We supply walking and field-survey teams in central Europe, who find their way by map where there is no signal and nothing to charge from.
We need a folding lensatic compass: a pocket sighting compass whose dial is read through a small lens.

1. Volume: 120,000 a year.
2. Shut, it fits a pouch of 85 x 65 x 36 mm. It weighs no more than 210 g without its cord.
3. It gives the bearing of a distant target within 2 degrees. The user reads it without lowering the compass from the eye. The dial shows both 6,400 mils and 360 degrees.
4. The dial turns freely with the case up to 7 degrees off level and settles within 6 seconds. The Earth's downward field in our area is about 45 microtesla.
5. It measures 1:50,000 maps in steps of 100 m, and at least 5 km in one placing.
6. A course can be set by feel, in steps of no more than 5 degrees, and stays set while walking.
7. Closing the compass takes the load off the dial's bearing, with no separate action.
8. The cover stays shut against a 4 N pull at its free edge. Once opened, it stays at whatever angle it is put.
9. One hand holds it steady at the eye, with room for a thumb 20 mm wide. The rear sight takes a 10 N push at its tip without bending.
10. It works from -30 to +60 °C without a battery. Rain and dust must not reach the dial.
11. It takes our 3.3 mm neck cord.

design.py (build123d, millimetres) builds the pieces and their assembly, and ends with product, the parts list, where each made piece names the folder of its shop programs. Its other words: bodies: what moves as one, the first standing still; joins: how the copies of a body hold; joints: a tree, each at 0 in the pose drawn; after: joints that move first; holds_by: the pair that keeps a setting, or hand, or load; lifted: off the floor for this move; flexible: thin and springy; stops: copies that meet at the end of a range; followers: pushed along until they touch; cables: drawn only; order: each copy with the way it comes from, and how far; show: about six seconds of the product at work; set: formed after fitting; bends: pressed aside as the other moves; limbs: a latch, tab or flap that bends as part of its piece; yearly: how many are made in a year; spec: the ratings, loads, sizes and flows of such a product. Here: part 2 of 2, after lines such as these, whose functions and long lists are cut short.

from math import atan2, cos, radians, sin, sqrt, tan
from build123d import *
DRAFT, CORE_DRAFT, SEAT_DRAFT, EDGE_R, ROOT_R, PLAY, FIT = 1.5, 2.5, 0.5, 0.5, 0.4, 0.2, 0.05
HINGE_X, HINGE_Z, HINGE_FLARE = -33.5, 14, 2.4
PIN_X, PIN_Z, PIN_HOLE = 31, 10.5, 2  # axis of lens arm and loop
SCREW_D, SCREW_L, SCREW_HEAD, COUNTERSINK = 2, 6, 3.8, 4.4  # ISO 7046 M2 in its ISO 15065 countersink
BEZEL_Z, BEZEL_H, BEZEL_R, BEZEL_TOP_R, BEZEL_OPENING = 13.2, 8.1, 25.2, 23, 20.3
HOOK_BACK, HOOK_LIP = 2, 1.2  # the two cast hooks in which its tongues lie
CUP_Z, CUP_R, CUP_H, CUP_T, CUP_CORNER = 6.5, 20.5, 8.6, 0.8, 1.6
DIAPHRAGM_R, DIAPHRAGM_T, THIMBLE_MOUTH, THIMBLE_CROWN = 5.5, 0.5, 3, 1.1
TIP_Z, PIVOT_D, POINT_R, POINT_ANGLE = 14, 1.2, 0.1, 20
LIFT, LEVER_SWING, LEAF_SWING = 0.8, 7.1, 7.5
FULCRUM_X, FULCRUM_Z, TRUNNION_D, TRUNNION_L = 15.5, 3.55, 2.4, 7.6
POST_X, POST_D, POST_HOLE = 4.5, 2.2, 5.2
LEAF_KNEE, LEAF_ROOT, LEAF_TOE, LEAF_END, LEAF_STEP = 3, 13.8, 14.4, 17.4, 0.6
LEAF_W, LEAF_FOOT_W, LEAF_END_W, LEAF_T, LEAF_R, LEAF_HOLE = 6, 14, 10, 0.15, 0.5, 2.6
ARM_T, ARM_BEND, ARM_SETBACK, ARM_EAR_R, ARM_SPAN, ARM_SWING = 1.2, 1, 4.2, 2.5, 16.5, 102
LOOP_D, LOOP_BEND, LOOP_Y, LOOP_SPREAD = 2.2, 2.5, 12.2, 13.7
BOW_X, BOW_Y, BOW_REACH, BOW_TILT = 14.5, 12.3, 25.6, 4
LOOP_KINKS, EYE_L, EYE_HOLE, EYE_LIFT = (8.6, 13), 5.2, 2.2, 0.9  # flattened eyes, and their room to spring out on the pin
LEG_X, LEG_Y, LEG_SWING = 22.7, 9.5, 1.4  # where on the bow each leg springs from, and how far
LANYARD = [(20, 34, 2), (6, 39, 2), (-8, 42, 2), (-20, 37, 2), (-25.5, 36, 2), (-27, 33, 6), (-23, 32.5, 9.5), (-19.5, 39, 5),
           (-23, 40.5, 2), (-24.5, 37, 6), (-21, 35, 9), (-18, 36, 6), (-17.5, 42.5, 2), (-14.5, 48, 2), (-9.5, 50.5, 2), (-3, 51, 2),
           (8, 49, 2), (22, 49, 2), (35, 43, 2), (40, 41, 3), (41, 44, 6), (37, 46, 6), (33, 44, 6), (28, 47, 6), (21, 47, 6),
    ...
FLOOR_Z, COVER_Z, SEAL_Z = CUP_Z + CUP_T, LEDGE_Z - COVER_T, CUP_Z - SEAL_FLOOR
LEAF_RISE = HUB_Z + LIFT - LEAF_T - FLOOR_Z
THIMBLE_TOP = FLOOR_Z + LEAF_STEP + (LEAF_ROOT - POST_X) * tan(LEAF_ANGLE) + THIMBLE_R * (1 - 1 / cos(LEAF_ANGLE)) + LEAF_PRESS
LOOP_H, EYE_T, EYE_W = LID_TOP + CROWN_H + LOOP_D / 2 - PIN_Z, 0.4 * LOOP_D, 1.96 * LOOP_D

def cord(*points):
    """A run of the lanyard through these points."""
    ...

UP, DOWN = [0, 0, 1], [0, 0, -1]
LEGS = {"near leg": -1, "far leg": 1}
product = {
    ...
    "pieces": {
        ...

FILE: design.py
        "Damping cup": {"folder": "damping_cup", "material": "copper", "finish": "white paint", "set": True},
        "Seal": {"folder": "seal", "material": "silicone", "finish": "black rubber"},  # 50 Shore A
        "Capsule cover": {"folder": "capsule_cover", "material": "acrylic", "finish": "clear"},
        "Pivot": {"folder": "pivot", "material": "stainless steel 420", "finish": "stainless steel"},
        "Lifter": {"folder": "lifter", "material": "phosphor bronze", "finish": "bronze"},  # for C5210, spring temper
        "Lifter lever": {"folder": "lifter_lever", "material": "PBT-GF30", "finish": "white plastic"},

        "Hub": {"folder": "hub", "material": "brass C260", "finish": "brass", "set": True},
        "Dial": {"folder": "dial", "material": "copolyester", "finish": "#dfe6c8 plastic"},
        "Lens arm": {"folder": "lens_arm", "material": "brass C260", "finish": "black paint"},
        "Lens": {"folder": "lens", "material": "acrylic", "finish": "clear"},
        "Thumb loop": {"folder": "thumb_loop", "material": "phosphor bronze", "finish": "#141a16 paint"},
        "Arm pin": {"folder": "arm_pin", "material": "brass C260", "finish": "blackened brass", "set": True},
        "Hinge pin": {"folder": "hinge_pin", "material": "brass C260", "finish": "blackened brass", "set": True},
        "Magnet": {"bought": "compass bar magnet 38 x 4.4 x 1 with eye, FeCrCo, 1.15 T, 48 kA/m, magnetised along its length, 0.14 A m2",
                   "material": "FeCrCo magnet steel", "finish": "steel", "grams": 1.3},
        "Jewel": {"bought": "V jewel bearing 2.52 x 2, 90 degree cone, seat R 0.25", "material": "glass", "finish": "clear", "grams": 0.02},
        "Wave washer": {"bought": "wave spring washer 2.2 x 6 x 0.35, single wave, beryllium copper, free height 1.0 +-0.05, 55 N at 0.75",
                        "material": "beryllium copper", "finish": "blackened brass", "grams": 0.07, "flexible": True},
        "Leaf rivet": {"bought": "tubular rivet DIN 7340 A 1.5 x 0.25 x 2, brass", "material": "brass C260", "finish": "brass", "grams": 0.02, "set": True},
        "Plate screw": {"bought": "countersunk screw ISO 7046 M2 x 6, cross recess, locking patch, blackened brass",
                        "material": "brass C260", "finish": "blackened brass", "grams": 0.16,
                        "threads": [{"male": True, "d": SCREW_D, "pitch": 0.4, "from": [0, 0, -1.2], "to": [0, 0, -SCREW_L]}]},
    },
    "bodies": {
        "case": ["Base-1"],
        "lid": ["Lid-1", "Sighting wire-1", "Wire rivet-1", "Wire rivet-2"],
        "loop": ["Thumb loop-1"],
        "arm": ["Lens arm-1", "Lens-1"],
        "bezel": ["Bezel-1", "Window-1"],
        "lever": ["Lifter lever-1"],
        "card": ["Hub-1", "Jewel-1", "Magnet-1", "Dial-1"],
    },
    "joins": [
        ["Hinge pin-1", "Base-1", "stake"], ["Arm pin-1", "Base-1", "press"], ["Lens-1", "Lens arm-1", "glue"],
        *[[f"Wire rivet-{n}", other, "stake"] for n in (1, 2) for other in ("Lid-1", "Sighting wire-1")],
        ["Bezel-1", "Base-1", "snap"], ["Window-1", "Bezel-1", "snap"],
        ["Damping cup-1", "Pivot-1", "stake"], *[[f"Leaf rivet-{n}", other, "stake"] for n in (1, 2) for other in ("Damping cup-1", "Lifter-1")],
        ["Jewel-1", "Hub-1", "press"], ["Hub-1", "Magnet-1", "stake"], ["Hub-1", "Dial-1", "stake"],
    ],
    "joints": [
        {"name": "loop", "type": "hinge", "on": "case", "moves": "loop", "at": [PIN_X, 0, PIN_Z], "axis": [0, 1, 0],
         "range": [0, 190], "holds_by": ["near leg", "Base-1"], "lifted": True},
        {"name": "lid", "type": "hinge", "on": "case", "moves": "lid", "at": [HINGE_X, 0, HINGE_Z], "axis": [0, -1, 0],
         "range": [0, 180], "after": {"loop": 100}, "holds_by": ["Wave washer-1", "Lid-1"]},
        {"name": "arm", "type": "hinge", "on": "case", "moves": "arm", "at": [PIN_X, 0, PIN_Z], "axis": [0, 1, 0],
         "range": [0, ARM_SWING], "after": {"loop": 100, "lid": 90}, "holds_by": ["Wave washer-3", "Lens arm-1"]},
        {"name": "bezel", "type": "hinge", "on": "case", "moves": "bezel", "at": [0, 0, BEZEL_Z], "axis": UP,
         "after": {"loop": 100, "lid": 90, "arm": 55}, "holds_by": ["Click spring-1", "Bezel-1"]},
        {"name": "lever", "type": "hinge", "on": "case", "moves": "lever", "at": [FULCRUM_X, 0, FULCRUM_Z], "axis": [0, -1, 0],
         "range": [0, LEVER_SWING]},
        # The load that turns and holds the dial is the Earth's field, and eddy currents in the cup damp it
        {"name": "dial", "type": "turn-slide", "on": "case", "moves": "card", "at": [0, 0, TIP_Z], "axis": UP,
         "range": {"slide": [-LIFT, 0]}, "after": {"loop": 100, "lid": 90, "arm": 55}, "holds_by": "load"},
    ],
    "limbs": [{"name": "lifter", "of": "Lifter-1", "box": [[-LEAF_W, -LEAF_FOOT_W, -1], [LEAF_ROOT - PLAY, LEAF_FOOT_W, 2 * LEAF_RISE]],
               "at": [LEAF_ROOT, 0, FLOOR_Z + LEAF_STEP], "axis": [0, -1, 0], "range": [0, LEAF_SWING]},
              {"name": "thimble", "of": "Seal-1", "box": [[POST_X - POST_D, -POST_D, THIMBLE_TOP - SEAL_Z - THIMBLE_CROWN - PLAY], [POST_X + POST_D, POST_D, CUP_H]],
               "at": [FULCRUM_X, 0, FULCRUM_Z], "axis": [0, -1, 0], "range": [0, LEVER_SWING]},
              *[{"name": leg, "of": "Thumb loop-1", "box": [[-2 * BOW_REACH, side * LOOP_Y - EYE_W, -EYE_L], [EYE_L, side * LOOP_Y + EYE_W, 2 * LOOP_H]],
                 "at": [PIN_X - LEG_X, side * LEG_Y, PIN_Z + LOOP_H], "axis": [0.6 * side, 0, 0.8 * side], "range": [0, LEG_SWING]}
                for leg, side in LEGS.items()]],
    "followers": [{"joint": "lever", "between": ["Lifter lever-1", "Lens arm-1"], "toward": 1},
                  {"joint": "thimble", "between": ["thimble", "Lifter lever-1"], "toward": 1},
                  {"joint": "lifter", "between": ["lifter", "thimble"], "toward": 1},
                  {"joint": "dial.slide", "between": ["Hub-1", "lifter"], "toward": -1},
                  *[{"joint": leg, "between": [leg, "Base-1"], "toward": -1} for leg in LEGS]],
    "bends": [["Click spring-1", "Bezel-1"], ["Seal-1", "Lifter lever-1"], ["Seal-1", "Lifter-1"]],
    "stops": [{"joint": "lever", "at": LEVER_SWING, "between": ["Lifter lever-1", "Bottom plate-1"]},
              {"joint": "dial.slide", "at": -LIFT, "between": ["Jewel-1", "Pivot-1"]},
              {"joint": "dial.slide", "at": 0, "between": ["Hub-1", "Capsule cover-1"]},
              {"joint": "lid", "at": 0, "between": ["Lid-1", "Base-1"]}, {"joint": "lid", "at": 180, "between": ["Lid-1", "Base-1"]},
              {"joint": "loop", "at": 0, "between": ["Thumb loop-1", "Lid-1"]},
              {"joint": "arm", "at": 0, "between": ["Lens arm-1", "Bezel-1"]}, {"joint": "arm", "at": ARM_SWING, "between": ["Lens arm-1", "Base-1"]}],
    "cables": [cord(*LANYARD)],

    "order": [
        {"group": "card", "steps": [{"put": ["Magnet-1"]}, {"put": ["Dial-1"], "from": UP, "travel": 5},
                                    {"put": ["Hub-1"], "from": UP, "travel": 6}, {"put": ["Jewel-1"], "from": UP, "travel": 5}]},
        {"group": "capsule", "steps": [{"put": ["Damping cup-1"]}, {"put": ["Pivot-1"], "from": UP, "travel": 15},
                                       {"put": ["Lifter-1"], "from": UP, "travel": 15},
                                       {"put": ["Leaf rivet-1", "Leaf rivet-2"], "from": DOWN, "travel": 5}, {"put": ["@card"], "from": UP, "travel": 10},
                                       {"put": ["Capsule cover-1"], "from": UP, "travel": 5}, {"put": ["Seal-1"], "from": DOWN, "travel": 15}]},
        {"group": "ring", "steps": [{"put": ["Bezel-1"]}, {"put": ["Window-1"], "from": DOWN, "travel": 10}]},
        {"group": "rear sight", "steps": [{"put": ["Lens arm-1"]}, {"put": ["Lens-1"], "from": UP, "travel": 5}]},
        {"group": "front sight", "steps": [{"put": ["Lid-1"]}, {"put": ["Sighting wire-1"], "from": DOWN, "travel": 20},
                                           {"put": ["Wire rivet-1", "Wire rivet-2"], "from": DOWN, "travel": 20}]},
        {"put": ["Base-1"]},
        {"put": ["@capsule"], "from": DOWN, "travel": 20},
        {"put": ["Lifter lever-1"], "from": DOWN, "travel": 10},
        {"put": ["Bottom plate-1"], "from": DOWN, "travel": 10},
        {"put": [f"Plate screw-{n}" for n in (1, 2, 3, 4)], "from": DOWN, "travel": 10},
        {"put": ["Click spring-1"], "path": [[HOOK_LIP + PLAY, 0, 0], [0, 0, 12]]},
        {"put": ["@ring"], "from": UP, "travel": 10},  # offered edge first against the spring's nose, then snapped down
        {"put": [f"Wave washer-{n}" for n in (1, 2, 3, 4)], "from": UP, "travel": 15},  # greased, and laid in their seats
        {"put": ["@rear sight"], "from": UP, "travel": 20},
        {"put": ["@front sight"], "from": UP, "travel": 20},
        {"put": ["Hinge pin-1"], "from": [0, 1, 0], "travel": 45},
        {"put": ["Thumb loop-1"], "path": [[-0.5, 0, 1], [0, 0, 25]]},  # sprung over the bosses
        {"put": ["Arm pin-1"], "from": [0, -1, 0], "travel": 50},
    ],
    "spec": {"size": [76, 57, None], "grams": 190,
             "work": [{"drive": "arm", "by": "finger", "out": "dial.slide", "travel": LIFT}],
             "loads": [{"joint": "arm", "newtons": 10}]},
    "show": [{"move": {"loop": 100}, "seconds": 0.8}, {"move": {"lid": 90}, "seconds": 1}, {"move": {"arm": 55}, "seconds": 0.8},
             {"move": {"dial.turn": 130}, "seconds": 0.9}, {"move": {"dial.turn": 110}, "seconds": 0.5},
             {"move": {"bezel": 111}, "seconds": 1}, {"move": {"lid": 180, "arm": 90}, "seconds": 1.2}],
}
